Subject: Twelve-colour dispensing machine for soft PVC labels

Hello,

We lease machines to small workshops that make soft PVC labels, key rings and patches. We need a floor-standing automatic dispensing machine that lays twelve colours of liquid PVC or silicone into open moulds, about 150 a year. Ours run two shifts under changing operators, so one blocked or empty colour must be quick to put right.

The operator sits, and loads moulds on a table no higher than 800 mm. Usually there are two side by side, each up to 200 x 250 mm, 8 to 40 mm thick and 5 kg, with up to six colours. Now and then one mould takes all twelve colours within 180 x 250 mm. We want 400 mm/s or better across the table, and each colour back on its spot within 0.2 mm. Each colour needs its own pressure setting and at least 0.8 litre in stock. We use Luer tips; a 20-gauge one should pass 25 mm³/s of 2 Pa·s paste at 3 bar.

Sites have single-phase 220 V, with 1.35 kW to spare, and air at 4 to 6 bar. The liquid side must stand 6 bar. The machine has to roll through a 1.2 m doorway, stand under a duct at 1.75 m and weigh no more than 350 kg. In use, everything that moves must stay within 1.6 m of width and 1.4 m of depth; people can walk round it. Finger gaps should follow ISO 13854. After an emergency stop, or if air or power fails, the colours must shut and nothing may drop.

We can pay about €14,000 a machine. The maker is a sheet-metal and machining shop with no budget for dies or moulds at this number, and two fitters for assembly.

Regards,
Leasing department

---

**Twelve needles over two moulds**

The hard request is twelve colours in one mould. If the needles stand in a row, the band that all of them reach is the head's travel less the length of the row, so pitch and travel come first.

The table can move, or the bridge can. The beam tube alone weighs about 21 kg (2,850 mm² x 940 mm of steel), and head and valves add about 19 kg. A table with two 5 kg moulds is about 28 kg. I fix the bridge, run the table front to back and the head across. The pots can then stand still at the rear.

The columns are 794 mm apart inside. ISO 13854 asks for 25 mm at each side, the squeeze of a buffer is allowed 4 mm more, braking room takes 12 mm at each end, and the part of the carriage that runs between them is 112 mm wide: 794 - 58 - 24 - 112 = 600 mm of travel. The wider part of the carriage runs behind the beam cover, into notches in the columns.

The needles stand at 36 mm. Each has a 24 mm wide slider with a return spring beside it, which leaves 3.5 mm to the next slider; at 32 mm they would clash. The common band is 600 - 11 x 36 = 204 mm. With two moulds, the left six colours serve the left one and the right six the right one.

**Keeping idle needles out of the way**

With all tips at one height, an idle tip over an 8 mm mould would run into the 20 mm high clamps. Each valve therefore gets its own 20 mm lift. Twelve small servos would do it, but the price rules them out. A 10 mm pencil cylinder and a miniature rail are enough, since only two heights are needed.

At 4 bar the cylinder pushes 78.5 x 0.4 = 31 N against 18 N from its two springs at the bottom. At the top the springs still pull 11 N, and the valve with its slider, liquid and tube drag needs about 3.6 N. Without air, every needle rises.

The valve is normally shut. Pilot air comes down a hollow stem and acts on a net 97 mm²: 39 N at 4 bar, against 23 N of spring and about 8 N of seal friction. The spring shuts it with 20 N. The cap is the stroke screw: half a turn of its 1 mm thread gives 0.5 mm of lift. The body is aluminium, turned with cylinder and guide bore in one chucking so that piston and needle run in line. The needle is ground 420 steel and the seat 303. At 6 bar the 3 mm wall round the seat's pilot sees 0.6 x 5 / 3 = 1 MPa.

For a blocked colour, the pilot tube is pulled off, one screw is backed out of the valve's waist and the valve comes out downward with its feed tube on.

**Drives**

A belt on a 100 mm pulley turn would give 2π x 1.27 / 0.1 = 80 N from a 400 W servo. The loaded table needs 28 x 9.81 = 275 N at 1 g, so a belt would need a gearbox. A 16 mm ball screw with 10 mm lead gives 2π x 1.27 x 0.9 / 0.01 = 718 N, and 500 mm/s at 3,000 rpm. A 5 mm lead would stop at 250 mm/s, short of the 400 asked.

X and Y share this drive. Z moves about 7 kg of bar and valves, so it takes a 200 W motor with 5 mm lead, about 720 N. It also has a spring-applied brake, because a ball screw runs back under load. Peak motor torque is about 3.8 N·m and the coupling is good for 6. A pair of 7001 angular-contact bearings takes the thrust, one for each direction.

A limit switch trips 1 mm past the working travel on X and Y, leaving 11 mm. The loaded table needs 0.5² x 28 / (2 x 718) = 4.9 mm to stop, but rotor, coupling and screw count for about as much again, which makes it 10 mm and leaves switch and drive only 2 ms to react. The drive must therefore brake at its peak, 2,140 N, which takes 3.3 mm.

Even with all 19 kg of the head hung at the needles, 252 mm before the beam, the moment is 47 N·m. Over rails 112 mm apart that is 420 N, or 210 N a block, which is little for size 20.

**Accuracy only where it is needed**

Milling long rail seats on a welded cabinet is dear. I weld the frame from 50 mm tube and angle and mill only ten small pads on it. A 16 mm steel bed, ground by itself, slides in from the rear and is screwed to them. The uprights are 60 x 80 x 5 tube and only 270 mm long, since they start on the bed. The beam is 80 x 180 tube, its front face milled after welding. It swings about one dowel until X is square to Y, then is bolted.

Drive housings, risers and end supports are aligned, then reamed for dowels together with their base. That suits two fitters and a shop without special gauges, but the pieces remain a marked set.

The rest follows the shop. The skin is 2 mm sheet and most covers 1.5 mm, laser cut and bent, with clinch nuts. Carriages and plates are milled 6061. At 1,800 valves a year, turning from bar is still right. Motors, screws, rails, cylinders, regulators and pots are bought.

**Colour, air and cables**

Pot lids are 84 mm across, so twelve in one row need over a metre. Two staggered rows fit the rear rack. Each pot holds about 0.9 litre to its neck and has its own regulator and gauge in the canopy. A hand valve on the lid vents one pot for refilling while the others stay under pressure.

Feed tubes hang in loops and slide over a steel rail. Cables climb inside the uprights and reach the head through a drag chain. Its ten lines and the gaps between them fill 49 of 50 mm, so there is no room for an eleventh beside them.

**Assembly and service**

The frame is welded and coated; then come feet, bed, electrics and drawer, the Y axis and table, bridge, X axis and head. Valves and lifts are built on the bench and clamped to the bar. Hood, rack, console, door and side panels close the machine. The Y lid slides out to the rear, and a hatch opens the hood.

**Against the email**

- Table height: met, 720 mm. Knee room: missed. The recess is only 175 mm deep at the drawer, which is tight for a seated operator. Its ceiling, 510 mm above the floor, is also lower than most adults' knees. The drawer must go, the knee wall move back into its room and the ceiling rise. The bed's front bearer stops it after 29 mm, so frame, bed and table must rise too, by up to the 80 mm left to 800; whether the 619 mm this gives are enough has to be tried with a tall operator seated.
- Two moulds: met for size, up to about 235 x 295 mm at the tighter station. Stops and clamps sit on a 50 mm grid and a clamp's stroke covers 7 mm each way, so sizes between need packing, among them a 200 mm wide mould at the left station. A clamp presses with 90 x cos 45° = 64 N at 5 bar, against 49 N for 5 kg at 1 g; at 4 bar only about 49 N are left, so in work the controller holds the table to 0.7 g, which needs 34 N.
- Thickness: met for moulds of like thickness, 8 to 40 mm. Working tips cover 5 to 85 mm above the plates. Missed for 8 mm beside 40 mm: idle tips rise 20 mm, not 32, and would hit the thicker mould. The lifts' cylinders, rails and springs must give more than 32 mm. Only the taught heights keep a tip off a mould, so the controller must check them against its thickness.
- Twelve colours in one mould: met for reach, 204 x 320 mm, with the middle fence unscrewed. A 180 mm wide mould needs packing at the clamps there.
- Speed: met, 500 mm/s.
- 0.2 mm: to be tested. A tip hangs 88 mm below the middle of its guide block, so 0.01 mm of tilt over the block's 18.9 mm is 0.05 mm at the tip. The bed also spans 572 mm under the table; with the loaded table's 275 N at mid-span, plate and risers sag about 0.04 mm.
- Stock and separate pressures: met, about 0.9 litre a pot against 0.8, and twelve regulators.
- One blocked or empty colour: one screw and one push-in tube free a valve, and one hand valve vents a pot; to be timed.
- Flow: to be tested. Luer tips fit the seat's cone. The 0.6 mm bore over 9 mm passes 53 mm³/s at 3 bar; with the feed tube I estimate 35.
- Power: not shown at full load. Motors of 1,000 W and a 150 W supply leave 200 W for losses within 1.35 kW; the makers' efficiencies must confirm that, or the drives' torque be limited.
- Liquid at 6 bar: met by stress in the valve body; seals to be tested, in PVC and in silicone. Feed tubes and their fittings still need a rating. The pots are rated 10 bar, behind a 7 bar safety valve.
- Doorway and duct: met, about 1,020 mm wide with lamp and pendant, 1,552 mm high, or up to 1,632 mm once the table is raised.
- Mass: met on paper. I specify 260 kg, the mass of a like machine; the parts add up to nearer 296 kg, so it must be weighed.
- Working space: met, about 1,410 mm wide and 1,240 mm deep with the drawer open. Safe passage round it: missed. The valve bar and its conduits swing out past both sides of the cabinet, so that floor must be kept clear. Fixed screens within the 1.6 m must see to that on both sides, and be unscrewed for the doorway; they start at deck height with a closed underside, so that the main switch and air unit low on the left stay in reach. Another must close the rear behind and under the feed tubes, where the table comes within 28 mm of the edge.
- Finger gaps: met between the columns, 41 mm at the ends of the working travel. On touching the buffers 29 mm are left, which the drive's peak force can squeeze by 2 mm more, to 27 mm. A carriage 120 mm wide there would leave 23 mm, a miss, so that part, and the equally wide foot of the head plate before it, measure 112 mm. That still leaves 25 mm if the squeeze proves twice as large. Missed under the needles, which come to 5 mm above the plates, at the clamps, which close on their moulds, and in smaller traps, such as between the rising holders and the head cover. The front is open, so a guard or light curtain is still needed. I choose a guard door with an interlock, which must open within the 1.4 m of depth and under the duct, and leave the keys and stop buttons outside: while it is open, no axis, lift or clamp may be driven. With 350 mm of travel the table would come out to 7 mm short of the keys; it has 320 mm and stops 37 mm short of them, to make room for the door, and still covers a mould 250 mm deep.
- Stop and failures: met by layout. Springs shut and raise the valves and the brake holds Z; to be proved on the first machine. The clamps let go too, and a mould can then slide up to 10 mm to the drawn-back jaw. That stays open: they need cylinders that a spring closes and air opens.
- Two-shift life: to be tested. A replacement drive housing must be aligned and reamed again, which is the price of the marked sets.
- Two fitters: not shown. At about 1,700 hours a year each they have 23 hours a machine; the first build must be timed, and valves or wiring bought in ready-made if it takes longer.
- €14,000: not costed; all parts and hours must be priced before release. Air lifts, one drive pattern, bought units and accuracy kept to bed and bridge serve it.

The model below doesn't have the knee room, the screens, the guard door, the longer lifts or the new clamp cylinders yet. Next:

1. Draw and cost the screens and door, within the 54 kg left to 350 kg. Release waits for them.
2. Settle the knee room before any frame tube or cabinet sheet is cut. Release waits for this too.
3. Lengthen the lifts and change the clamp cylinders, also before release.

design.py (build123d, millimetres) builds the pieces and their assembly, and ends with product, the parts list, where each made piece names the folder of its shop programs. Its other words: bodies: what moves as one, the first standing still; joins: how the copies of a body hold; joints: a tree, each at 0 in the pose drawn; stops: copies that meet at the end of a range; loops: pins that close a linkage; couples: gears, screws, belts and cables; springs: their two ends; cables: drawn only; order: each copy with the way it comes from, and how far; show: about six seconds of the product at work; carries: the load of its use; yearly: how many are made in a year; spec: the ratings, loads, sizes and flows of such a product; drives: what moves each axis; tools: tool points with their payload; tolerances: datums, sizes and fits that matter, by piece. Part 1 of 6:

FILE: design.py
"""Twelve-colour dispensing robot for liquid PVC: a table on Y, a head on X, a valve bar on Z, and twelve valves on air lifts."""

import math
from contextlib import contextmanager
from itertools import accumulate
from typing import NamedTuple

from build123d import *


UP, DOWN, LEFT, RIGHT, FORE, BACK = (Vector(v) for v in ((0, 0, 1), (0, 0, -1), (-1, 0, 0), (1, 0, 0), (0, -1, 0), (0, 1, 0)))
SIDES = (-1, 1)
PITCH = {3: 0.5, 4: 0.7, 5: 0.8, 6: 1, 8: 1.25, 10: 1.5, 16: 2}  # ISO coarse threads
CLEAR = {3: 3.4, 4: 4.5, 5: 5.5, 6: 6.6, 8: 9, 10: 11}
COUNTERBORE = {3: 6.2, 4: 7.5, 5: 9.5, 6: 10.5}
LOOSE = 5.5  # hole for an M4 screw in a cover that spans a weldment
CLINCH = {3: 4.2, 4: 5.4, 6: 8.7}  # holes for self-clinching nuts
GROMMET = {5: 8.1, 8: 12.1, 12: 16.1}  # holes for grommets, by their bore
LEAD_IN = 0.5
SKIN, SHEET, FOIL = 2, 1.5, 1  # the cabinet; hood and covers; drawer, hatch and name plate. The inside radius of a bend is one thickness

# Cabinet. The enclosure's datum is the floor, under the middle of the columns' front faces.
HALF, REAR, FRONT, DECK, UNDER = 475, 240, -652, 670, 88
CONSOLE_Y, SLOPE, TOE_Z = -548, math.radians(35), 221
CONSOLE_Z = DECK - (CONSOLE_Y - FRONT) * math.tan(SLOPE)
TOE_Y = FRONT + (TOE_Z - UNDER) * math.tan(SLOPE)
CORNER_X, CORNER_Y = 43, 54
SIDE_ARCH = [(100, UNDER), (75, UNDER + 6), (-355, UNDER + 6), (-380, UNDER)]
KNEE_HALF, KNEE_TOP, KNEE_Y, KNEE_FOOT_Y, CEILING_Y, CEILING_Z = 325, 561, -477, -355, -552, 510
DRAWER_Z, DRAWER_HIGH, DRAWER_DEEP, DRAWER_TRAVEL, TRAY_HIGH = 387, 112, 300, 220, 90
DRAWER_ROOM_Y, DRAWER_ROOM_Z = KNEE_Y + DRAWER_DEEP + 7, (DRAWER_Z - DRAWER_HIGH / 2 - 3, DRAWER_Z + DRAWER_HIGH / 2 + 3)
SLIDE_THICK, SLIDE_WALL_HOLES, SLIDE_TRAY_HOLES = 12.7, (37, 261), (70, 220)
PULL_WIDE, PULL_HIGH = 92, 32
PANEL_Y, PANEL_Z, PANEL_SCREW_Y, PANEL_SCREW_RISE = (-455, 105), (190, 570), (-437, 87), 9
AIR_BAY, SWITCH_BAY = (-239, 361, 328, 264, 115), (15, 400, 88, 188, 32)  # middle y, middle z, width, height, depth
AIR_UNIT_Y, AIR_UNIT_Z, AIR_WAY_Y, AIR_UNIT_OUT, BOWL_PITCH, AIR_UNIT_EARS, MAIN_SWITCH_Z = -226, 385, -383, 45, 55, ((27, 50), (27, -42)), 423
AIR_BAY_NUTS = [(AIR_BAY[0] - AIR_UNIT_Y + u, AIR_UNIT_Z - AIR_BAY[1] + v, 0) for u, v in AIR_UNIT_EARS]
DOOR_HALF, DOOR_Z, DOOR_HIGH, DOOR_DEEP, DOOR_LAP, HINGE_D, HINGE_Z, LOCK_X = 355, 340, 410, 14, 15, 12, (210, 470), -312
TONGUE_Z, TONGUE_WIDE, TONGUE_LONG, TONGUE_PLAY = (220, 460), 20, 8, 1.5
FAN_AT, FAN_HOLES, INLET_AT, INLET_HOLES = (-30, 380), 105, (-390, 190), 42
PENDANT_X, PENDANT_Y, HOOK_Z, PENDANT_LEAD_AT, AIR_HOLES_Y, AIR_HOLES_Z = -HALF - 2, -545, 615, (-570, 410), (-269, -310), 585
LAMP_AT, LAMP_HOLES, DECK_ELBOWS = (445, -405), (44, 50), ((-297, -245), (283, -427))

# Console: x across, y up the slope from its upper edge.
CONSOLE = Plane((0, CONSOLE_Y, DECK), RIGHT, (0, -math.sin(SLOPE), math.cos(SLOPE)))
TOE = Plane((0, FRONT, TOE_Z), RIGHT, (0, -math.cos(SLOPE), -math.sin(SLOPE)))
CONSOLE_LONG = (CONSOLE_Y - FRONT) / math.cos(SLOPE)
KEY_PITCH = 33.5
KEYS = [(-359 + KEY_PITCH * k, y) for y in (-52, -93) for k in range(6)] + [(-153 + KEY_PITCH * k, -82) for k in range(12)]
BUTTONS = [(256 + 49 * k, -84) for k in range(3)]  # stop, start, emergency stop
STRIP_SCREWS = [(s * x, y) for s in SIDES for x, y in ((462, -16), (152, -16), (152, -116), (420, -116), (452, -72))]

# Welded frame and bed
TUBE, TUBE_WALL, BEARER_WALL, FRAME_TOP = 50, 2, 5, 590.5
POST_X, POST_Y = HALF - SKIN - TUBE / 2, (-523, 213)
FRAME_HALF, SIDE_RAIL_Y, SIDE_RAIL_LONG, SIDE_RAIL_Z = POST_X - TUBE / 2, sum(POST_Y) / 2, POST_Y[1] - POST_Y[0] - TUBE, (190, 550)
BEARERS, BEARER_GAUGE, BEARER_HOLES = ((-548, 1, (55,)), (24, 1, (130, 370)), (238, -1, (55, 370))), 28, (55, 130, 370)  # heel's y, way of the flange, bolts' x
BED_ROWS = [[(s * x, y + way * BEARER_GAUGE) for x in xs for s in SIDES] for y, way, xs in BEARERS]
BED_PAD_SIDE, BED_PAD_THICK, BED_PAD_STOCK = 40, 6, 2
BED_PLATE, BED_SKIM, BED_Y, BED_TONGUE = 16, 0.5, (24, REAR - 1), (85, -545)
BED_THICK = BED_PLATE - BED_SKIM  # at the ground seats
BED_UNDER = FRAME_TOP + BED_PAD_THICK
BED_TOP = BED_UNDER + BED_THICK
BED_GATE = (BED_UNDER - 2, BED_UNDER + BED_PLATE + 2)  # the gap in the cabinet's back through which the bed slides
BED_SEATS = [(-480, -398), (-95, 95), (398, 480)]
PAD_THICK, PAD_SIZE, PAD_EDGE, CASTOR_AT, CASTOR_HOLES, CASTOR_TRAIL, WHEEL_D = 8, (134, 184), 24.5, (62, 112), 60, 26, 75
FLOOR_Z = 94
PAD_Z = FLOOR_Z + SHEET
PAD_TOP = PAD_Z + PAD_THICK
CASTORS = [(s * (POST_X - CASTOR_AT[0]), y + way * CASTOR_AT[1]) for s in SIDES for y, way in zip(POST_Y, (1, -1))]
STRUT_X, STRUT_WIDE, STRUT_THICK = 310, 40, 6

# Bridge
COLUMN_IN, COLUMN_TOP, COLUMN_NOTCH_Z, COLUMN_SCREWS = 397, 1095, 895, [(y, z) for y in (12, 228) for z in (683, 885, 1083)]
UPRIGHT_X, UPRIGHT_Y, UPRIGHT_SECTION, FLANGE_THICK, FLANGE_STOCK, FLANGE_WIDE, FLANGE_BOLT_X = 436, 126, (60, 80, 5), 11, 1, 68, 19
FOOT_BOLT_Y, HEAD_BOLT_Y, SQUARING_HOLE, CABLE_WAY, CABLE_WAY_RADIUS = 85, 58, 12, (46, 54), 7
BEAM_HALF, BEAM_FACE, BEAM_Z, BEAM_SECTION, BEAM_SKIM = 470, 86, 1005, (80, 180, 6.5), 1.5
BEAM_SEAT, BEAM_CLAMPS = 450, [(i * (BEAM_HALF - 9), j * 50) for i in SIDES for j in SIDES]
BEAM_Y = BEAM_FACE - BEAM_SKIM + BEAM_SECTION[0] / 2
BEAM_UNDER = BEAM_Z - BEAM_SECTION[1] / 2
UPRIGHT_LONG = BEAM_UNDER - BED_TOP - 3 * FLANGE_THICK
BEAM_COVER_Z = (898, 1088)
BEAM_COVER_SCREWS = [(s * x, z) for s in SIDES for x, z in ((461, 1063), (411, 1079), (461, 923), (411, 907))]
TRAY_Y, TRAY_SCREWS, GUARD_X, GUARD_SCREWS = 22, [(x, 130) for x in (-400, -140, 140, 400)], (-462, -410), [(-450, 40), (-422, 40)]
TUBE_RAIL_Y, TUBE_RAIL_DEEP, TUBE_RAIL_Z = 135, 36, (836, 858)
TUBE_RAIL_SCREWS = [(TUBE_RAIL_Y - y, TUBE_RAIL_Z[0] + 8) for y in (14, 28)]
LID_HALF, LID_SKIRT, LID_Z, LID_Y = 100, 11, 700, (CONSOLE_Y + 2, REAR)
SLOT_HALF, SLOT_Y, RIM_HIGH, RIB_DEEP, CROSS_RIB_DEEP, CROSS_RIB_Y = 90, (LID_Y[0] + 18, LID_Y[1] - 18), 4, 50, 40, (-370, -190, -10)
LID_SCREWS = [(s * 70, y) for s in SIDES for y in (LID_Y[0] + 11, LID_Y[1] - 11)]

# Hood and rack
HEIGHT, SOFFIT, HOOD_FRONT, HOOD_REAR, HOOD_WALL, STEP_Y, STEP_Z, ROOF_SEAM = 1550, 1278, -120, 350, 107, 87, 1134, -84
HOOD_NOSE = [(-104, HEIGHT), (HOOD_FRONT, 1531), (HOOD_FRONT, 1297), (-104, SOFFIT)]
HOOD_TAIL = [(REAR, 895), (312, 895), (HOOD_REAR, 935), (HOOD_REAR, 1531), (334, HEIGHT)]
HOOD_FOOT_X, HOOD_FOOT_Y, HOOD_FOOT_WIDE, HOOD_BOLT_GAP, HOOD_PAD_THICK = 452, 132, 46, 24, 4
HOOD_SCREWS, DUCT_SCREW_X = [(HOOD_FOOT_X, HOOD_FOOT_Y + s * HOOD_BOLT_GAP / 2) for s in SIDES], (-440, -150, 150, 440)
HOOD_TAB, HOOD_TAB_SCREWS, DUCT_NOTCH, DUCT_NOTCH_Z = (402, 866), [(420, 878), (452, 878)], (-35, 75), STEP_Z - 9
NAME_PLATE_Z, NAME_PLATE_SCREWS, HOOD_SIDE_SCREW = HOOD_NOSE[1][1] - 3, [(s * x, z) for s in SIDES for x, z in ((462, -8), (150, -8), (150, -70), (352, -70))], (97, 1248)
HATCH_HALF, HATCH_Z, HATCH_SCREWS = 400, (1235, 1495), [(x, z) for x in (-408, 0, 408) for z in (1227, 1503)]
CHANNELS, DIAL_PITCH, REGULATOR_Z, GAUGE_Z = 12, 76, 1427, 1334
DIAL_X = [DIAL_PITCH * (k - (CHANNELS - 1) / 2) for k in range(CHANNELS)]
DISTRIBUTOR_AT, DISTRIBUTOR_HOLES, AIR_RISER = (27, 1410), (108, 75), (-330, 275)
RACK_HALF, RACK_REAR, RACK_Z, RACK_POST = 460, 542, (935, 1100), (440, 448)
RACK_BOLTS, RACK_LIP, GUSSET_X = [(x, z) for x in (-400, 0, 400) for z in (985, 1070)], 40, 418
POTS, POT_D, POT_HIGH, POT_KEY, POT_AIR_Z = [(68 * (k - (CHANNELS - 1) / 2), (412, 491)[k % 2]) for k in range(CHANNELS)], 80, 240, 24, 1205
SIGHT_Z, SIGHT_LONG, SIGHT_WIDE = 1030, 104, 8


class Guide(NamedTuple):
    """A profile rail and its block, to the sizes that all makers share."""

    size: int
    rail_high: float
    pitch: int
    screw: int
    sink: float
    high: int
    gap: float
    wide: int
    long: float
    steel: float
    holes: tuple
    deep: int


GUIDE_20 = Guide(20, 17.5, 60, 5, 8.5, 30, 4.6, 44, 77.5, 50.5, (36, 32), 6)
GUIDE_15 = Guide(15, 15, 60, 4, 5.3, 28, 4.3, 34, 61.4, 39.4, (26, 26), 5)
GUIDE_9 = Guide(9, 6.5, 20, 3, 3.5, 10, 2, 20, 28.9, 18.9, (10, 15), 3)


class Servo(NamedTuple):
    """A servo axis. Its plane lies on the base, with the origin under the screw's shoulder and x along the thread."""

    name: str
    plane: Plane
    travel: int
    overrun: int
    pose: int
    lead: int
    nut_long: int
    nut_offset: int
    guide: Guide
    rail_long: int
    block_gap: int
    base: str
    moves: str

    @property
    def stroke(self):
        """From buffer to buffer: the working travel, and room to brake behind each limit switch."""
        return self.travel + 2 * self.overrun

    @property
    def thread(self):
        """The screw's length between its shoulders."""
        return FIXED_U[1] + 2 * BUFFER_LONG + self.nut_long + self.stroke + END_U[1]


# The three servo axes share one cross-section
HEAD_X, HEAD_PLATE_Y, Z_SHOULDER = -32, -18, 1055
Y_AXIS = Servo("Y", Plane((0, 28, BED_TOP), FORE, UP), 320, 12, 307, 10, 57, 24, GUIDE_20, 610, 130, "frame", "table")
X_AXIS = Servo("X", Plane((-278, BEAM_FACE, BEAM_Z), RIGHT, FORE), 600, 12, 312 + HEAD_X, 10, 57, 82, GUIDE_20, 820, 110, "frame", "head")
Z_AXIS = Servo("Z", Plane((HEAD_X, HEAD_PLATE_Y, Z_SHOULDER), DOWN, FORE), 80, 5, 22, 5, 50, 33, GUIDE_15, 220, 64, "head", "valve bar")
SCREW_HIGH, STACK, TRACK, RISER_WIDE, SHOULDER = 32, 66, 112, 26, 3
DOWEL, DOWEL_TIGHT = 6, 5.98  # reamed holes in which a 6 m6 dowel locates, and in which it is pressed
# Each base with what stands on it by two dowels. These are aligned and screwed on, the dowel holes are drilled and reamed through both, and they stay a marked set.
DOWELLED = {"Bed": ("Y riser", "Drive housing", "End support", "Upright foot"), "Beam": ("X riser", "Drive housing", "End support"),
            "Head plate": ("Z riser", "Drive housing", "End support"), "X carriage": ("Head plate",), "Bolster": ("Mould plate",)}
NUT_START, NUT_FLANGE, NUT_D, NUT_CIRCLE, NUT_ANGLES = 28, 10, 28, 38, (0, 45, 135, 180, 225, 315)  # flanged ball nut for a 16 mm screw
HOUSING_LONG, HOUSING_WIDE, HOUSING_UNDER, HOUSING_HOLES = 40, 64, 19, (24, 48)  # it passes 3 over the sensors, out of their reach for aluminium
FOOT_HIGH, SOLE_THICK, SUPPORT_HIGH, SUPPORT_WIDE, SUPPORT_FOOT, SUPPORT_BORE = 15, 10, 52, 40, 82, 23
BEARING_WIDE, CAP_GAP, BUFFER_LONG, SHAFT_NUT_HIGH = 8, 0.4, 10, 8  # the cap stands off its support, so that it clamps the outer rings
FIXED_U, FIXED_BORE, CAP_THICK, CAP_HOLES, CAP_SINK = (CAP_GAP - 2 * BEARING_WIDE, 8), 28, 5, 28, 4.5  # for two 7001 bearings
END_U, END_SCREWS, END_DOWELS = (-11, 5), [(-3, -25.5), (-3, 25.5)], [(-3, -35), (-3, 35)]  # from the far shoulder, toward the motor
MOTOR_U, MOTOR_WALL, PILOT_DEEP, COUPLING_WAY = -85, 16, 5, 36
SOLE_SCREWS, SOLE_DOWELS = [(u, v) for u in (-77, -3) for v in (-35.5, 35.5)], [(-60, -30), (-26, 30)]
MOTOR_FLANGE, MOTOR_PILOT, MOTOR_HOLES, MOTOR_SHAFT = 60, 50, 70 / math.sqrt(2), 14  # 60 mm servo flange
MOTOR_PLUGS, PLUG_WAY, SENSOR_SCREWS, SENSOR_LEAD_V = [(-119, 36), (-143, 36)], 19, [(0, -9.5), (0, -17.5)], -33
LIMIT_PAST, HOME_GAP = 3, 45  # a limit's middle lies this far past the working travel, and it trips 2 sooner

# Table
TABLE_Y, PLATE_SIZE, PLATE_THICK, GRID_PITCH, GRID_COUNT = -303, (340, 440), 12, 50, (6, 8)
PLATE_GROOVE, PLATE_GROOVE_DEEP = (83, 87), 1.5
SADDLE_SIZE, CARRIAGE_THICK, SKIRT_GROOVE, SKIRT_GROOVE_DEEP = (200, 420), 12, (LID_HALF - 7, LID_HALF + 5), 5
BOLSTER_SIZE, BOLSTER_SCREWS, PLATE_SCREWS, PLATE_DOWELS = (70, 360, 18), (44, 140), (44, 300), 200
BOLSTER_Z = BED_TOP + STACK + CARRIAGE_THICK
TABLE_TOP = BOLSTER_Z + BOLSTER_SIZE[2] + PLATE_THICK
FENCE_SIZE, FENCE_X, FENCE_HOLES = (16, 264, 10), 162, 220
REAR_FENCE_SIZE, REAR_FENCE_Y, REAR_FENCE_HOLES = (660, 14, 10), 210, 240
STOP_SIZE, MOULD_STOPS, CLAMPS = (24, 16, 10), [(x, TABLE_Y + 125) for x in (-195, -45, 45, 195)], ((-295, TABLE_Y - 125, 45), (245, TABLE_Y - 75, 135))
JAW_SIZE, JAW_AT = (20, 20, 14), 44

# Head, with x from its middle
CARRIAGE_SIZE, CARRIAGE_WEB, LIP_Z, LIP_WIDE, LIP_SCREW_X, LIP_SINK = (204, 160), 10, (888, 1098), 14, (-48, -18, 18, 48), 7
FINGER_GAP, BUFFER_GIVE, NOTCH_RADIUS = 25, 4, 9  # ISO 13854: what runs between the columns stops this far from them, even with a buffer squeezed
LIP_HALF = COLUMN_IN - FINGER_GAP - BUFFER_GIVE - X_AXIS.stroke / 2
HEAD_HALF, HEAD_FRONT, HEAD_REAR, HEAD_TOP, HEAD_CHIN = 106, -104, 103, 1265, 967
HEAD_BROW = [(-81, HEAD_TOP), (HEAD_FRONT, 1237)]
HEAD_SCREW_Y, HEAD_SCREW_Z, GLAND_AT = HEAD_PLATE_Y + CARRIAGE_THICK / 2, (990, 1080), (-40, 1138)
ISLAND_Y, ISLAND_Z, ISLAND_HOLES, ISLAND_PITCH, WINDOW_Z = {-1: 3, 1: -42}, 1230, 84, 7.5, 1209
WINDOW_SCREWS = [(ISLAND_Y[-1] + s * 70, WINDOW_Z) for s in SIDES]
HEAD_NECK, HEAD_JAW, Z_SLIDE_U, Z_SLIDE_WIDE = (-55, 45), (Z_SHOULDER - BEAM_COVER_Z[0], LIP_HALF), (-55, 133), 200
LINK_PITCH, LINK_HIGH, LINK_IN, LINK_BEND, LINK_LIMIT = 35, 22, 50, 30, 37  # degrees a link: in the bow, and at its stop
LINK_HEADINGS = [0] * 5 + [LINK_BEND * k for k in range(1, 6)] + [180] * 7
CHAIN_X, CHAIN_Y, CHAIN_SEAT = 57, 54, 6
CHAIN_Z = COLUMN_TOP + SHEET + CHAIN_SEAT + LINK_HIGH / 2
CHAIN_PINS = [Vector(CHAIN_X + LINK_PITCH * sum(math.cos(math.radians(h)) for h in LINK_HEADINGS[:k]), CHAIN_Y, CHAIN_Z + LINK_PITCH * sum(math.sin(math.radians(h)) for h in LINK_HEADINGS[:k])) for k in range(len(LINK_HEADINGS))]
CHAIN_SCREWS = [(CHAIN_X + LINK_PITCH / 2, CHAIN_Y + s * 15) for s in SIDES]
HANGER_X, HANGER_TOP, HANGER_SCREWS = CHAIN_PINS[-1].X - LINK_PITCH / 2 - HEAD_X, CHAIN_PINS[-1].Z - LINK_HIGH / 2 - CHAIN_SEAT, [(18, 1118), (18, 1136)]

# Valve bar and lifts
BAR_LONG, BAR_SIDE, BAR_Y, BAR_Z, BAR_SCREW_X, GROOVE_Y, GROOVE = 625, 25, -121, 888, (-72, -36, 36, 72), 11, (4.5, 2)
NOZZLE_PITCH, LIFT = 36, 20
NOZZLE_X = [HEAD_X + NOZZLE_PITCH * (k - (CHANNELS - 1) / 2) for k in range(CHANNELS)]
# A lift's origin is the bar's lower front edge.
HOLDER_WIDE, HOLDER_WEB, HOLDER_JAW, HOLDER_GAP, HOLDER_Z, ARM_THICK, ARM_Y = 22, 8, 20, BAR_SIDE + 0.2, (-35, 40), 10, -34
LIFT_RAIL_Z, LIFT_RAIL_LONG, LIFT_BLOCK_Z, CYLINDER_Y, VALVE_Y = -3.5, 55, 8, -25, -45
SLIDER_WIDE, SLIDER_Y, SLIDER_NECK_Y, SLIDER_Z, SLIDER_STEP, SLIDER_BORE = 24, (-60, -HOLDER_WEB - GUIDE_9.high), -32, (-30, 18), -4, 18
VALVE_SCREW_Z, VALVE_SCREW_LONG = -25, 10  # the screw bears below the cylinder
ANCHOR_D, ANCHOR_GROOVE, ANCHOR_LONG, ANCHOR_Y, ANCHOR_Z, ANCHOR_THREAD = 4, 2.8, 8, -22, (-25, 35), 5
RETURN_X, RETURN_OUTER, RETURN_WIRE, RETURN_COILS, RETURN_TENSION = 17, 7, 0.7, 44, 2  # close wound, its initial tension in N
RETURN_FITTED, RETURN_FREE = ANCHOR_Z[1] - ANCHOR_Z[0] + ANCHOR_GROOVE, 43  # inside the hooks, which lie in the anchors' grooves

# Needle valve, with heights over the bar's lower edge
VALVE_R, FLANGE_R, SHANK_R, KNURL_R, WAIST_R = SLIDER_BORE / 2 - 0.05, 10, 8, 8.7, 8.4
CYLINDER_R, STEM_R, SPIGOT_R, HUB_R, GUIDE_R, SEAL_R, NEEDLE_R, NEEDLE_LEAD_R, THROAT_R, PILOT_R = 6.5, 3, 2.7, 3.5, 4, 3, 1.5, 1.3, 2.25, 5
CAP_THREAD, GLAND_THREAD, SEAT_THREAD, TIP_THREAD, FINE, PORT, RELIEF, EDGE = 15, 10, 8, 10, 1, 5, 0.7, 0.5
RUN, TIGHT = 0.03, 0.01  # play and interference a side
REAMING, LEDGE = 0.15, 0.5  # a reamer takes this off a diameter, and stops this far from a floor
CAP_TOP, PORT_FLOOR, CAP_NECK, CAP_RUN_OUT, STEM_ROOF, CAP_END, LOCK_RING_TOP = 30, 25, 24, 22, 20, 12, 21
BODY_TOP, BODY_THREAD_END, CYLINDER_MOUTH, CYLINDER_FLOOR, WAIST_Z, FLANGE_Z = 18, 10.5, 9, -16, (VALVE_SCREW_Z + 2.5, VALVE_SCREW_Z - 2.5), (SLIDER_Z[0], SLIDER_Z[0] - 1.5)
GLAND_THREAD_END, GUIDE_MOUTH, SEAL_FLOOR, CHAMBER_ROOF, BODY_END = -21, -22.5, -31.5, -33, -51.5
GUIDE_TOP, GUIDE_POCKET, GUIDE_GROOVE, GUIDE_NOSE, GUIDE_END = -20, -22.4, (3.15, (-25, -26.5)), -28, -29
SEAT_TOP, SEAT_RUN_OUT, PILOT_TOP, COLLAR_Z, COLLAR_R, COLLAR_FLATS = -42, -47, -49.6, (BODY_END, -54.5), 7, 12
SEAT_BORE_R, SEAT_BORE_END, ORIFICE_R, ORIFICE_END, NOZZLE_R, LUER_Z = 2.25, -52, 0.6, -54.2, 0.8, (-60, -68)
TIP_FLANGE, TIP_Z, TIP_NUT_R, TIP_NUT_HOLE_R, TIP_NUT_Z, TIP_NUT_THREAD_END = (-62, -63), -80, 6.5, 3.1, (-55.5, -65), -61
STEM_TOP, SPIGOT_END, STEM_GROOVE, DISC_Z, DISC_GROOVE, NEEDLE_TOP, HUB_END = 19.5, 18.3, (2.15, (16.5, 15)), (1, -5), (5.2, (-1, -3)), -9, -15
DUCT_R, DUCT_STEP, CROSS_HOLE_Z, VENT_D, VENT_Z = (1.25, 1), 0, -7, 1.5, 6
NEEDLE_LIFT, NEEDLE_LAND, INLET_Z, INLET_FLAT, INLET_WIDE = STEM_ROOF - STEM_TOP, 0.3, -37, 7, 10
CAP_CORE_R, GLAND_CORE_R, CHAMBER_R, TIP_CORE_R = ((thread - FINE) / 2 for thread in (CAP_THREAD, GLAND_THREAD, SEAT_THREAD, TIP_THREAD))
PORT_CORE_R, NOSE_THREAD_END, TIP_RUN_OUT, DRILL_POINT = (PORT - PITCH[PORT]) / 2, SEAT_TOP + 1.5 * FINE, COLLAR_Z[1] - 1.5 * FINE, math.tan(math.radians(59))
SEAT_Z = SEAT_BORE_END - (SEAT_BORE_R - ORIFICE_R) / DRILL_POINT  # the edge on which the needle shuts


def steps(top, *rows):
    """A half section of (radius, height) from the top down; each row is a radius and the height at which it ends."""
    return [point for (r, end), (_, start) in zip(rows, [(0, top), *rows]) for point in ((r, start), (r, end))]


def reamed(r, floor):
    """The rows of a blind bore that is reamed from above, with the ledge that stays at its floor."""
    return (r, floor + LEDGE), (r - REAMING / 2, floor)


BODY_OUT = [(VALVE_R - EDGE, BODY_TOP), *steps(BODY_TOP - EDGE, (VALVE_R, WAIST_Z[0]), (WAIST_R, WAIST_Z[1]), (VALVE_R, FLANGE_Z[0]), (FLANGE_R, FLANGE_Z[1]), (SHANK_R, BODY_END + EDGE)), (SHANK_R - EDGE, BODY_END)]
BODY_MOUTH = [*steps(SEAT_RUN_OUT, (PILOT_R, BODY_END + 1)), (PILOT_R + 0.4, BODY_END)]
BODY_IN = [*steps(BODY_TOP, (CAP_THREAD / 2, BODY_THREAD_END), (CAP_CORE_R, CYLINDER_MOUTH)),
           *steps(CYLINDER_MOUTH - 1, (CYLINDER_R, CYLINDER_FLOOR), (GLAND_THREAD / 2, GLAND_THREAD_END), (GLAND_CORE_R, GUIDE_MOUTH)),
           *steps(GUIDE_MOUTH - (GLAND_CORE_R - GUIDE_R) / DRILL_POINT, *reamed(GUIDE_R, GUIDE_END), *reamed(SEAL_R, SEAL_FLOOR),
                  (THROAT_R, CHAMBER_ROOF), (CHAMBER_R, NOSE_THREAD_END), (SEAT_THREAD / 2, SEAT_RUN_OUT)), *BODY_MOUTH]
CAP_OUT = [(KNURL_R - EDGE, CAP_TOP), *steps(CAP_TOP - EDGE, (KNURL_R, CAP_NECK), (CAP_THREAD / 2 - RELIEF, CAP_RUN_OUT), (CAP_THREAD / 2, CAP_END + RELIEF)), (CAP_THREAD / 2 - RELIEF, CAP_END)]
CAP_IN = [*steps(CAP_TOP, (PORT / 2, PORT_FLOOR), (PORT_CORE_R, STEM_ROOF), (STEM_R - REAMING / 2, STEM_ROOF - LEDGE), (STEM_R, CAP_END + LEAD_IN)), (STEM_R + LEAD_IN, CAP_END)]
# The stem's spigot, the needle's lead and the guide's nose pass the ledges of their bores, and land on the floors.
STEM_OUT = [*steps(STEM_TOP, (SPIGOT_R, SPIGOT_END)), *steps(SPIGOT_END - 0.3, (STEM_R - RUN, DISC_Z[0]))]
PISTON_OUT = [*STEM_OUT, *steps(DISC_Z[0], (CYLINDER_R - RUN, DISC_Z[1]), (HUB_R, HUB_END))]
PISTON_IN = [*steps(STEM_TOP, (DUCT_R[0], DUCT_STEP), (DUCT_R[1], NEEDLE_TOP), (NEEDLE_R - REAMING / 2, NEEDLE_TOP - LEDGE), (NEEDLE_R, HUB_END + 0.3)), (NEEDLE_R + 0.3, HUB_END)]
NEEDLE_OUT = [*steps(NEEDLE_TOP, (NEEDLE_LEAD_R, NEEDLE_TOP - 0.8)), *steps(NEEDLE_TOP - 1, (NEEDLE_R + TIGHT, SEAT_Z + NEEDLE_R + TIGHT - ORIFICE_R)), (NEEDLE_LAND, SEAT_Z + NEEDLE_LAND - ORIFICE_R)]
GUIDE_OUT = [*steps(GUIDE_TOP, (GUIDE_R - RUN, GUIDE_NOSE + 0.3)), *steps(GUIDE_NOSE, (GUIDE_R - 0.25, GUIDE_END))]
GUIDE_IN = [(SEAL_R + 0.3, GUIDE_TOP), *steps(GUIDE_TOP - 0.3, (SEAL_R, GUIDE_POCKET), (NEEDLE_R + 0.05, GUIDE_END))]
SEAT_OUT = [(SEAT_THREAD / 2 - RELIEF, SEAT_TOP), *steps(SEAT_TOP - RELIEF, (SEAT_THREAD / 2, SEAT_RUN_OUT), (SEAT_THREAD / 2 - RELIEF, PILOT_TOP), (PILOT_R - RUN, COLLAR_Z[0]), (COLLAR_R, COLLAR_Z[1]),
                                                         (TIP_THREAD / 2 - RELIEF, TIP_RUN_OUT), (TIP_THREAD / 2, LUER_Z[0] + RELIEF))]
SEAT_NOSE = [(TIP_THREAD / 2 - RELIEF, LUER_Z[0]), (2.24, LUER_Z[0]), (2, LUER_Z[1])]  # 6% Luer cone, ISO 80369-7
SEAT_IN = [*steps(SEAT_TOP, (SEAT_BORE_R, SEAT_BORE_END)), *steps(SEAT_Z, (ORIFICE_R, ORIFICE_END + (NOZZLE_R - ORIFICE_R) / DRILL_POINT)), *steps(ORIFICE_END, (NOZZLE_R, LUER_Z[1]))]
TIP_NUT_OUT = [*steps(TIP_NUT_Z[0], (TIP_NUT_R, TIP_NUT_Z[1] + 1.5)), (TIP_NUT_R - 1.5, TIP_NUT_Z[1])]
TIP_NUT_IN = steps(TIP_NUT_Z[0], (TIP_THREAD / 2, TIP_NUT_THREAD_END), (TIP_CORE_R, TIP_FLANGE[1]), (TIP_NUT_HOLE_R, TIP_NUT_Z[1]))
SPRING_OUTER, SPRING_WIRE, SPRING_FITTED, SPRING_FREE, SPRING_COILS = 11, 1.1, CAP_END - DISC_Z[0], 15, 3

SPACER_D, SPACER_BORE, SPACER_LONG = 17, 12.05, 7
HOOK_R, HOOK_RIM_R, HOOK_STEM, HOOK_LONG = 4.5, 7, 25, 28
HOOK_OUT = [(HOOK_RIM_R - EDGE, HOOK_LONG), *steps(HOOK_LONG - EDGE, (HOOK_RIM_R, HOOK_STEM), (HOOK_R, 0))]
RACK_POST_D, RACK_POST_LONG = 30, RACK_Z[1] - RACK_Z[0] - 2 * SHEET

# Backplate: the place of each part as (x, z), and its screws about that place
BACKPLATE_THICK = 3
BACKPLATE_Y, BACKPLATE_HALF, BACKPLATE_Z = BEARERS[1][0] + STRUT_THICK + BACKPLATE_THICK, 330, (160, 520)
BACKPLATE_SCREW_Z = (175, 505)
DRIVES_AT, DRIVE_SCREWS = {"X": (-270, 420), "Z": (-205, 420), "Y": (-140, 420)}, [(0, -86), (0, 86)]
CONTROLLER_AT, CONTROLLER_SCREWS = (30, 425), [(x, y) for x in (-106, 106) for y in (-50, 50)]
BOARDS_AT, BOARD_SIZE, BOARD_HOLES, STANDOFF = [(230, 465), (230, 375)], (100, 70, 1.6), (90, 60), 10
BOARD_SOCKETS = {"inputs": (24, 24), "valves": (24, -24), "power": (-40, 18)}
SUPPLY_AT, SUPPLY_SCREWS = (130, 240), [(-85, 0), (85, 0)]
FILTER_AT, FILTER_SCREWS = (-20, 240), [(0, -48), (0, 48)]
CLAMP_VALVES_AT, CLAMP_VALVE_SCREWS = (265, 250), [(0, -44), (0, 44)]
DIN_AT, DIN_LONG, DIN_SCREWS = (-175, 240), 230, [(-108, 0), (108, 0)]
BREAKER_X, TERMINALS_X, CONTACTOR_X, SAFETY_X, DC_TERMINALS_X, BRAKE_RELAY_X = -258, -211, -159, -123, -101, -83
EARTH_AT, EARTH_SCREWS, EARTH_WAYS, EARTH_BAR_DEEP = (-200, 178), [(-52, 0), (52, 0)], range(-40, 41, 10), 8

BEIGE, BLUE = "#dcd8cf paint", "#0a7be0 paint"
S235, DC01, ALUMINIUM, STAINLESS = "mild steel S235", "steel DC01", "aluminium 6061-T6", "stainless steel 304"
CUT = Mode.SUBTRACT
PIECES = {}


# ---------------------------------------------------------------- features


def at(point, z=UP, x=None):
    """The place at a point whose z axis, and x axis if given, point those ways."""
    return Plane(origin=point, x_dir=x, z_dir=z).location


def four(long, wide, z=0, x=0, y=0):
    """The corners of a rectangular hole pattern about (x, y)."""
    return [(x + i * long / 2, y + j * wide / 2, z) for i in SIDES for j in SIDES]


def level(points, z):
    return [(x, y, z) for x, y in points]


def across(x):
    """The plane at x, with y and z for its coordinates."""
    return Plane.YZ.offset(x)


def block(x0, x1, y0, y1, z0, z1, mode=Mode.ADD):
    with Locations(((x0 + x1) / 2, (y0 + y1) / 2, (z0 + z1) / 2)):
        Box(abs(x1 - x0), abs(y1 - y0), abs(z1 - z0), mode=mode)


def oblong(x0, x1, y0, y1):
    return [(x0, y0), (x1, y0), (x1, y1), (x0, y1)]


def prism(plane, outline, amount, mode=Mode.ADD, radius=0):
    with BuildSketch(plane) as section:
        Polygon(*outline, align=None)
        if radius:
            fillet(section.vertices(), radius)
    extrude(section.sketch, amount, dir=plane.z_dir, mode=mode)


def rod(d, points, way, length, mode=Mode.ADD):
    with Locations(*[at(point, way) for point in points]):
        Cylinder(d / 2, length, align=(Align.CENTER, Align.CENTER, Align.MIN), mode=mode)


def hexagon(flats, z, high, mode=Mode.ADD):
    with BuildSketch(Plane.XY.offset(z)) as section:
        RegularPolygon(flats / 2, 6, major_radius=False)
    extrude(section.sketch, high, mode=mode)


def turned(outside, inside=None, mode=Mode.ADD):
    """A solid about z between two half sections that run the same way."""
    inside = inside or [(0, outside[0][1]), (0, outside[-1][1])]
    with BuildSketch(Plane.XZ) as section:
        Polygon(*outside, *inside[::-1], align=None)
    revolve(section.sketch, Axis.Z, mode=mode)


def ring(outside, inside, z0, z1):
    turned([(outside / 2, z1), (outside / 2, z0)], [(inside / 2, z1), (inside / 2, z0)])


def holes(d, points, way, depth):
    rod(d, points, way, depth, CUT)


def blind_threads(d, points, way, depth):
    """Tapped holes, drilled three pitches deeper than their thread."""
    holes(d, points, way, depth)
    holes(d - PITCH[d], points, way, depth + 3 * PITCH[d])


def counterbores(d, points, way, depth, sink):
    holes(CLEAR[d], points, way, depth)
    holes(COUNTERBORE[d], points, way, sink)


def seats(d, points, way, depth):
    """Bores with a lead-in."""
    holes(d, points, way, depth)
    with Locations(*[at(point, way) for point in points]):
        Cone(d / 2 + LEAD_IN, d / 2, LEAD_IN, align=(Align.CENTER, Align.CENTER, Align.MIN), mode=CUT)


def slots(plane, rows, wide, depth, angle=0):
    """Vent slots; each row is (x, y, length)."""
    with BuildSketch(plane) as field:
        for x, y, long in rows:
            with Locations((x, y)):
                SlotOverall(long, wide, rotation=angle)
    extrude(field.sketch, depth, dir=plane.z_dir, mode=CUT)


def box_section(plane, wide, high, wall, long):
    with BuildSketch(plane) as section:
        RectangleRounded(wide, high, 2 * wall)
        RectangleRounded(wide - 2 * wall, high - 2 * wall, wall, mode=CUT)
    extrude(section.sketch, long)


def folded(plane, path, thick, wide):
    """Sheet bent along a path, with the metal on the path's left."""
    face = [Vector(point) for point in path]
    ways = [(b - a).normalized() for a, b in zip(face, face[1:])]
    lefts = [Vector(-way.Y, way.X) for way in ways]
    back = [point + (a + b) * (thick / (1 + a.dot(b))) for point, a, b in zip(face, lefts[:1] + lefts, lefts + lefts[-1:])]
    with BuildSketch(plane) as section:
        Polygon(*face, *back[::-1], align=None)
        for k in range(1, len(face) - 1):
            inner, outer = (back[k], face[k]) if ways[k].dot(lefts[k - 1]) > 0 else (face[k], back[k])
            for corner, radius in ((inner, thick), (outer, 2 * thick)):
                fillet(section.vertices().sort_by_distance(corner)[0], radius)
    extrude(section.sketch, wide, dir=plane.z_dir)


def pan(long, wide, deep, thick):
    """A four-sided pan that stands on z = 0, relieved at its corners."""
    for plane, a, b in ((Plane.XZ, long / 2, wide / 2), (Plane.YZ, wide / 2, long / 2)):
        root, wing = b - 3 * thick, b - thick - 0.3
        folded(plane.offset(-root), [(-a, deep), (-a, 0), (a, 0), (a, deep)], thick, 2 * root)
        for s in SIDES:
            prism(plane.offset(-wing), oblong(s * a, s * (a - thick), 3 * thick, deep), 2 * wing)


def male(d, z0, z1, pitch=None):
    return {"male": True, "d": d, "pitch": pitch or PITCH[d], "from": [0, 0, z0], "to": [0, 0, z1]}


def female(d, points, way, depth, pitch=None):
    return [{"male": False, "d": d, "pitch": pitch or PITCH[d], "from": list(point), "to": list(Vector(point) + way * depth)} for point in points]


def made(name, material, finish, **more):
    """Enters a piece that the shop makes in the list of pieces."""
    PIECES[name] = {"folder": name.lower().replace(" ", "_"), "material": material, "finish": finish, **more}
    return lambda function: function


def bought(name, sold_as, material, finish, grams, **more):
    """Enters a bought piece in the list of pieces."""
    PIECES[name] = {"bought": sold_as, "material": material, "finish": finish, "grams": grams, **more}
    return lambda function: function


# ---------------------------------------------------------------- frame


@made("Foot pad", S235, BEIGE)
def make_foot_pad():
    (x, y), post, castor = (size - PAD_EDGE for size in PAD_SIZE), TUBE / 2 + 10, CASTOR_HOLES + 35
    with BuildPart() as pad:
        prism(Plane.XY.offset(-PAD_THICK / 2), [(-PAD_EDGE, -PAD_EDGE), (post, -PAD_EDGE), (x, y - castor), (x, y), (x - castor, y), (-PAD_EDGE, post)], PAD_THICK, radius=3)
        holes(17, [(0, 0, PAD_THICK / 2)], DOWN, PAD_THICK)
        holes(8, four(CASTOR_HOLES, CASTOR_HOLES, PAD_THICK / 2, *CASTOR_AT), DOWN, PAD_THICK)
    return pad.part


@made("Post", S235, BEIGE)
def make_post():
    with BuildPart() as post:
        box_section(Plane.XY, TUBE, TUBE, TUBE_WALL, FRAME_TOP - PAD_TOP)
    return post.part


@made("Side rail", S235, BEIGE)
def make_side_rail():
    with BuildPart() as rail:
        box_section(Plane.XZ.offset(-SIDE_RAIL_LONG / 2), TUBE, TUBE, TUBE_WALL, SIDE_RAIL_LONG)
        for s in SIDES:  # for rivet nuts; in both walls, so that it fits either side
            seats(6, [(s * TUBE / 2, y - SIDE_RAIL_Y, PANEL_SCREW_RISE) for y in PANEL_SCREW_Y], LEFT * s, TUBE_WALL)
    return rail.part


@made("Cross rail", S235, BEIGE)
def make_cross_rail():
    with BuildPart() as rail:
        box_section(across(-FRAME_HALF), TUBE, TUBE, TUBE_WALL, 2 * FRAME_HALF)
        holes(5.5, [(0, 0, TUBE / 2)], DOWN, TUBE_WALL)  # vent for welding
    return rail.part


@made("Bed bearer", S235, BEIGE)
def make_bed_bearer():
    with BuildPart() as bearer:
        prism(across(-FRAME_HALF), [(0, 0), (TUBE, 0), (TUBE, BEARER_WALL), (BEARER_WALL, BEARER_WALL), (BEARER_WALL, TUBE), (0, TUBE)], 2 * FRAME_HALF)
        holes(CLEAR[10], [(s * x, BEARER_GAUGE, 0) for x in BEARER_HOLES for s in SIDES], UP, BEARER_WALL)
    return bearer.part


@made("Bed pad", S235, BEIGE)
def make_bed_pad():
    """All ten are milled to one plane on the welded frame."""
    half = BED_PAD_SIDE / 2
    with BuildPart() as pad:
        prism(Plane.XY, oblong(-half, half, -half, half), BED_PAD_THICK, radius=4)
        holes(CLEAR[10], [(0, 0, 0)], UP, BED_PAD_THICK)
    return pad.part


@made("Backplate strut", S235, BEIGE)
def make_backplate_strut():
    with BuildPart() as strut:
        block(-STRUT_WIDE / 2, STRUT_WIDE / 2, 0, STRUT_THICK, 0, FRAME_TOP - TUBE - PAD_Z)
        holes(6, [(0, 0, z - PAD_Z) for z in BACKPLATE_SCREW_Z], BACK, STRUT_THICK)
    return strut.part


# ---------------------------------------------------------------- cabinet


def under_console(y):
    """Height of the console's inner face."""
    return DECK - SKIN / math.cos(SLOPE) - (CONSOLE_Y - y) * math.tan(SLOPE)


def over_toe(y):
    """Height of a toe's inner face."""
    return TOE_Z + SKIN / math.sin(SLOPE) - (y - FRONT) / math.tan(SLOPE)


@made("Floor", DC01, BEIGE)
def make_floor():
    side, leg, knee, toe = HALF - SKIN, KNEE_HALF + SKIN, KNEE_FOOT_Y + 5, TOE_Y + SKIN
    half = [(leg, knee), (leg, toe), (side, toe), (side, REAR - SKIN)]
    with BuildPart() as floor:
        prism(Plane.XY, half + [(-x, y) for x, y in half[::-1]], SHEET)
        holes(17, [(s * POST_X, y, 0) for s in SIDES for y in POST_Y], UP, SHEET)
        holes(CLEAR[8], [point for x, y in CASTORS for point in four(CASTOR_HOLES, CASTOR_HOLES, 0, x, y)], UP, SHEET)
    return floor.part


@made("Deck", DC01, BEIGE)
def make_deck():
    """Deck, console and the fronts of both legs, from one sheet."""
    leg = HALF - CORNER_X
    with BuildPart() as deck:
        folded(across(-HALF), [(REAR, DECK), (CONSOLE_Y, DECK), (FRONT, CONSOLE_Z), (FRONT, TOE_Z), (TOE_Y, UNDER)], SKIN, 2 * HALF)
        for s in SIDES:
            prism(CONSOLE, [(s * HALF, CORNER_Y / math.cos(SLOPE) - CONSOLE_LONG), (s * leg, SKIN - CONSOLE_LONG), (s * leg, -300), (s * HALF, -300)], -260, CUT)
            prism(TOE, [(s * HALF, -CORNER_Y / math.sin(SLOPE)), (s * leg, -SKIN), (s * leg, 120), (s * HALF, 120)], -100, CUT)
            prism(Plane.XY.offset(DECK), oblong(s * (COLUMN_IN + SKIN), s * (HALF - 3), UPRIGHT_Y - 103, UPRIGHT_Y + 103), -SKIN, CUT, 2)  # for the upright
        block(-KNEE_HALF, KNEE_HALF, FRONT, KNEE_Y, 0, KNEE_TOP, CUT)
        prism(CONSOLE, oblong(-385, 385, -107, -38), -SKIN, CUT, 5)
        prism(Plane.XY.offset(DECK), oblong(-SLOT_HALF, SLOT_HALF, *SLOT_Y), -SKIN, CUT, SKIN)  # for the Y axis
        holes(CLINCH[4], [CONSOLE.from_local_coords(point) for point in STRIP_SCREWS], -CONSOLE.z_dir, SKIN)
        holes(CLINCH[4], four(*LAMP_HOLES, DECK, *LAMP_AT), DOWN, SKIN)
        holes(12.5, level([LAMP_AT, *DECK_ELBOWS], DECK), DOWN, SKIN)
    return deck.part


@made("Deck rib", DC01, BEIGE)
def make_deck_rib():
    """It props an edge of the deck's slot on two bearers. Welded tight to the deck and both lid ends, its top is a rim against spills."""
    front, rear, rim, low, middle = SLOT_Y[0] + SKIN, SLOT_Y[1] - SKIN, DECK + RIM_HIGH, DECK - RIB_DEEP, BEARERS[1][0]
    top = [(rear, DECK), (LID_Y[1] - SKIN, DECK), (LID_Y[1] - SKIN, rim), (LID_Y[0] + SKIN, rim), (LID_Y[0] + SKIN, DECK), (front, DECK)]
    front_leg = [(front, FRAME_TOP), (front + 26, FRAME_TOP), (front + 44, low)]
    middle_leg = [(middle - 50, low), (middle - 30, FRAME_TOP - 30), (middle, FRAME_TOP - 30), (middle, FRAME_TOP), (middle - 8, FRAME_TOP), (middle - 8, low)]
    with BuildPart() as rib:
        prism(across(-SKIN / 2), [*top, *front_leg, *middle_leg, (rear, low)], SKIN)
    return rib.part


@made("Cross rib", DC01, BEIGE)
def make_cross_rib():
    with BuildPart() as rib:
        block(SLOT_HALF, HALF - SKIN, -SKIN / 2, SKIN / 2, -CROSS_RIB_DEEP, 0)
    return rib.part


def cabinet_side():
    """The left side with its cut corner, trimmed to lie under the deck."""
    corner = Vector(-HALF, FRONT + CORNER_Y)
    way = Vector(CORNER_X, -CORNER_Y).normalized()
    long = Vector(CORNER_X, SKIN - CORNER_Y).dot(way)
    start, end = corner + way * 1.5, corner + way * long
    facet = Plane(corner, way, way.cross(UP))
    folded(Plane.XY.offset(UNDER), [(-HALF, REAR), corner, end], SKIN, DECK - SKIN - UNDER)
    for height, rim, y in ((under_console, DECK - SKIN, CONSOLE_Y + 1), (over_toe, UNDER, TOE_Y + 2.5)):
        prism(across(-HALF), [(y, rim), (corner.Y + 1.5, height(start.Y)), (FRONT, height(start.Y)), (FRONT, rim)], CORNER_X + SKIN, CUT)
        prism(facet, [(1.5, height(start.Y)), (long, height(end.Y)), (long, height(start.Y))], -SKIN, CUT)
    prism(across(-HALF), oblong(PANEL_Y[0] - 1, PANEL_Y[1] + 1, PANEL_Z[0] - 1, PANEL_Z[1] + 1), SKIN, CUT, 2)
    prism(across(-HALF), SIDE_ARCH, SKIN, CUT)


SIDE_GROMMETS = [(-HALF, *PENDANT_LEAD_AT), (-HALF, AIR_HOLES_Y[0], AIR_HOLES_Z)]


@made("Left side", DC01, BEIGE)
def make_left_side():
    with BuildPart() as side:
        cabinet_side()
        holes(CLINCH[4], [(-HALF, PENDANT_Y, HOOK_Z)], RIGHT, SKIN)
        holes(GROMMET[8], SIDE_GROMMETS, RIGHT, SKIN)
        holes(9, [(-HALF, AIR_HOLES_Y[1], AIR_HOLES_Z)], RIGHT, SKIN)
    return side.part


@made("Right side", DC01, BEIGE)
def make_right_side():
    with BuildPart() as side:
        cabinet_side()
        mirror(about=Plane.YZ, mode=Mode.REPLACE)
    return side.part


@made("Cabinet back", DC01, BEIGE)
def make_cabinet_back():
    face, (x, z) = Plane.XZ.offset(-REAR), INLET_AT
    with BuildPart() as back:
        prism(face, oblong(SKIN - HALF, HALF - SKIN, UNDER, BED_GATE[0]), SKIN)
        prism(face, oblong(DOOR_LAP - DOOR_HALF, DOOR_HALF - DOOR_LAP, DOOR_Z - DOOR_HIGH / 2 + DOOR_LAP, DOOR_Z + DOOR_HIGH / 2 - DOOR_LAP), SKIN, CUT, 4)
        prism(face, oblong(x - 13, x + 13, z - 16.5, z + 16.5), SKIN, CUT, 1)  # IEC C20 inlet
        holes(CLINCH[3], [(x, REAR, z + s * INLET_HOLES / 2) for s in SIDES], FORE, SKIN)
        for high in TONGUE_Z:
            prism(face, oblong(-DOOR_HALF - TONGUE_PLAY, SHEET - DOOR_HALF + TONGUE_PLAY, high - TONGUE_WIDE / 2 - TONGUE_PLAY, high + TONGUE_WIDE / 2 + TONGUE_PLAY), SKIN, CUT, 1)
    return back.part


@made("Back strip", DC01, BEIGE)
def make_back_strip():
    with BuildPart() as strip:
        block(SKIN - HALF, HALF - SKIN, REAR - SKIN, REAR, BED_GATE[1], DECK - SKIN)
    return strip.part


@made("Knee wall", DC01, BEIGE)
def make_knee_wall():
    """The inner wall of a leg; its tail is a side of the drawer's housing, and carries a slide."""
    front, foot, tail = FRONT + SKIN, UNDER, DRAWER_ROOM_Y + 4
    with BuildPart() as wall:
        prism(Plane.YZ, [(front, KNEE_TOP + 5), (front, TOE_Z + 1.5), (TOE_Y + 2.5, foot), (KNEE_FOOT_Y + 5, foot), (KNEE_FOOT_Y + 5, DRAWER_Z - 130), (tail, DRAWER_ROOM_Z[0] - 4),
                         (tail, DRAWER_ROOM_Z[1] + 4), (KNEE_Y + 7, CEILING_Z + 5), (CEILING_Y, CEILING_Z + 5)], SKIN)
        holes(CLEAR[4], [(0, KNEE_Y + SKIN + y, DRAWER_Z) for y in SLIDE_WALL_HOLES], RIGHT, SKIN)
    return wall.part


@made("Drawer housing", DC01, BEIGE)
def make_drawer_housing():
    """Two of these, above and below, shut the drawer off from the electrics."""
    half = DRAWER_ROOM_Z[1] - DRAWER_Z
    with BuildPart() as housing:
        folded(across(-KNEE_HALF), [(KNEE_Y + SHEET, half), (DRAWER_ROOM_Y, half), (DRAWER_ROOM_Y, 0)], FOIL, 2 * KNEE_HALF)
    return housing.part


@made("Knee ceiling", DC01, BEIGE)
def make_knee_ceiling():
    with BuildPart() as ceiling:
        folded(across(-KNEE_HALF), [(FRONT + SKIN, KNEE_TOP), (CEILING_Y, CEILING_Z), (KNEE_Y, CEILING_Z), (KNEE_Y, DRAWER_Z + DRAWER_HIGH / 2 + 2)], SHEET, 2 * KNEE_HALF)
        holes(GROMMET[8], level(BED_ROWS[0], CEILING_Z), UP, SHEET)  # let a driver reach the bed's screws
    return ceiling.part


@made("Knee slope", DC01, BEIGE)
def make_knee_slope():
    top = DRAWER_Z - DRAWER_HIGH / 2 - 2
    with BuildPart() as slope:
        folded(across(-KNEE_HALF), [(KNEE_Y, top), (KNEE_Y, top - 10), (KNEE_FOOT_Y, UNDER)], SHEET, 2 * KNEE_HALF)
    return slope.part


PANEL_SCREWS = [(y, z + PANEL_SCREW_RISE) for y in PANEL_SCREW_Y for z in SIDE_RAIL_Z]


@made("Left panel", DC01, BLUE)
def make_left_panel():
    with BuildPart() as panel:
        prism(Plane.YZ, oblong(*PANEL_Y, *PANEL_Z), SKIN, radius=2)
        for y, z, wide, high, _ in (AIR_BAY, SWITCH_BAY):
            prism(Plane.YZ, oblong(y - wide / 2, y + wide / 2, z - high / 2, z + high / 2), SKIN, CUT, 1)
        holes(LOOSE, [(0, y, z) for y, z in PANEL_SCREWS], RIGHT, SKIN)
    return panel.part

@made("Air bay", DC01, BLUE)
def make_air_bay():
    y, z, wide, high, deep = AIR_BAY
    with BuildPart() as bay:
        pan(wide + 2 * SKIN, high + 2 * SKIN, deep, SKIN)
        holes(CLINCH[4], AIR_BAY_NUTS, UP, SKIN)
        holes(GROMMET[12], [(y - AIR_WAY_Y, AIR_UNIT_Z - z, 0)], UP, SKIN)  # for the air lines
    return bay.part


@made("Switch bay", DC01, BLUE)
def make_switch_bay():
    _, z, wide, high, deep = SWITCH_BAY
    with BuildPart() as bay:
        pan(wide + 2 * SKIN, high + 2 * SKIN, deep, SKIN)
        with BuildSketch() as cut_out, Locations((0, MAIN_SWITCH_Z - z)):  # 22 mm fixing hole with its key recess, IEC 60947-5-1
            Circle(22.3 / 2)
            Rectangle(3.2, 13, align=(Align.CENTER, Align.MIN))
        extrude(cut_out.sketch, SKIN, mode=CUT)
    return bay.part


@made("Right panel", DC01, BLUE)
def make_right_panel():
    y, z = FAN_AT
    with BuildPart() as panel:
        prism(Plane.YZ, oblong(*PANEL_Y, *PANEL_Z), SKIN, radius=2)
        slots(Plane.YZ, [(y, z + rise, round(2 * math.sqrt(56**2 - rise**2))) for rise in range(-50, 51, 10)], 5, SKIN)
        holes(LOOSE, [(0, u, v) for u, v in PANEL_SCREWS], RIGHT, SKIN)
        holes(CLEAR[4], [(0, u, v) for u, v, _ in four(FAN_HOLES, FAN_HOLES, 0, y, z)], RIGHT, SKIN)
    return panel.part


@made("Rear door", DC01, BEIGE)
def make_rear_door():
    """Two tongues beside the lock enter the cabinet's back, so that it lifts off its pins only when open."""
    half, tip = TONGUE_WIDE / 2, DOOR_DEEP + TONGUE_LONG
    with BuildPart() as door:
        pan(2 * DOOR_HALF, DOOR_HIGH, DOOR_DEEP, SHEET)
        for y in (z - DOOR_Z for z in TONGUE_Z):
            prism(across(-DOOR_HALF), [(y - half, DOOR_DEEP), (y + half, DOOR_DEEP), (y + half, tip - 3), (y + half - 2, tip), (y - half + 2, tip), (y - half, tip - 3)], SHEET)
        slots(Plane.XY, [(x, y, 90) for x in (-210, -100) for y in range(-150, -20, 16)], 5, SHEET)
        with BuildSketch() as cut_out, Locations((LOCK_X, 0)):  # two flats keep the lock from turning
            Circle(19.2 / 2)
            Rectangle(20, 16.2, mode=Mode.INTERSECT)
        extrude(cut_out.sketch, SHEET, mode=CUT)
    return door.part


@made("Drawer front", DC01, BLUE)
def make_drawer_front():
    with BuildPart() as front:
        prism(Plane.XY, oblong(2 - KNEE_HALF, KNEE_HALF - 2, -DRAWER_HIGH / 2, DRAWER_HIGH / 2), -SKIN, radius=1)
        prism(Plane.XY, oblong(-PULL_WIDE / 2, PULL_WIDE / 2, -PULL_HIGH / 2, PULL_HIGH / 2), -SKIN, CUT)
    return front.part


@made("Drawer tray", DC01, BLUE)
def make_drawer_tray():
    half, rim = KNEE_HALF - SLIDE_THICK, TRAY_HIGH / 2
    with BuildPart() as tray:
        folded(Plane.XZ, [(-half, rim), (-half, -rim), (half, -rim), (half, rim)], FOIL, 3 * FOIL - DRAWER_DEEP)
        folded(across(3 * FOIL - half), [(0, -rim), (DRAWER_DEEP, -rim), (DRAWER_DEEP, rim)], FOIL, 2 * half - 6 * FOIL)
        holes(CLEAR[4], [(-half, y, 0) for y in SLIDE_TRAY_HOLES], RIGHT, 2 * half)
    return tray.part


@made("Button strip", STAINLESS, "brushed stainless steel")
def make_button_strip():
    half = [(HALF - 2, -3), (HALF - 2, -60), (HALF - CORNER_X - 1, 3 - CONSOLE_LONG)]
    with BuildPart() as strip:
        prism(Plane.XY, half + [(-x, y) for x, y in half[::-1]], SHEET, radius=2)
        holes(12.2, level(KEYS, 0), UP, SHEET)
        holes(22.3, level(BUTTONS, 0), UP, SHEET)
        holes(CLEAR[4], level(STRIP_SCREWS, 0), UP, SHEET)
    return strip.part


@made("Pendant hook", "stainless steel 303", "stainless steel")
def make_pendant_hook():
    with BuildPart() as hook:
        turned(HOOK_OUT)
        Hole(CLEAR[4] / 2)
    return hook.part


def on_backplate(place, points=((0, 0),), out=0):
    """Points about a place on the backplate, as seen from the rear door."""
    return [Vector(place[0] - x, BACKPLATE_Y + out, place[1] + y) for x, y, *_ in points]


@made("Backplate", "galvanised steel DX51D", "zinc steel")
def make_backplate():
    patterns = [(place, DRIVE_SCREWS) for place in DRIVES_AT.values()]
    patterns += [(CONTROLLER_AT, CONTROLLER_SCREWS), (SUPPLY_AT, SUPPLY_SCREWS), (FILTER_AT, FILTER_SCREWS), (CLAMP_VALVES_AT, CLAMP_VALVE_SCREWS), (DIN_AT, DIN_SCREWS), (EARTH_AT, EARTH_SCREWS)]
    with BuildPart() as plate:
        prism(Plane.XZ.offset(-BACKPLATE_Y), oblong(-BACKPLATE_HALF, BACKPLATE_HALF, *BACKPLATE_Z), BACKPLATE_THICK, radius=4)
        holes(CLEAR[6], [(s * STRUT_X, BACKPLATE_Y, z) for s in SIDES for z in BACKPLATE_SCREW_Z], FORE, BACKPLATE_THICK)
        holes(4, [point for pattern in patterns for point in on_backplate(*pattern)], FORE, BACKPLATE_THICK)
        holes(3, [point for place in BOARDS_AT for point in on_backplate(place, four(*BOARD_HOLES))], FORE, BACKPLATE_THICK)
    return plate.part


@made("Valve driver board", "FR4", "green")
def make_valve_driver_board():
    long, wide, thick = BOARD_SIZE
    with BuildPart() as board:
        block(-long / 2, long / 2, -wide / 2, wide / 2, 0, thick)
        holes(3.2, four(*BOARD_HOLES), UP, thick)
    return board.part
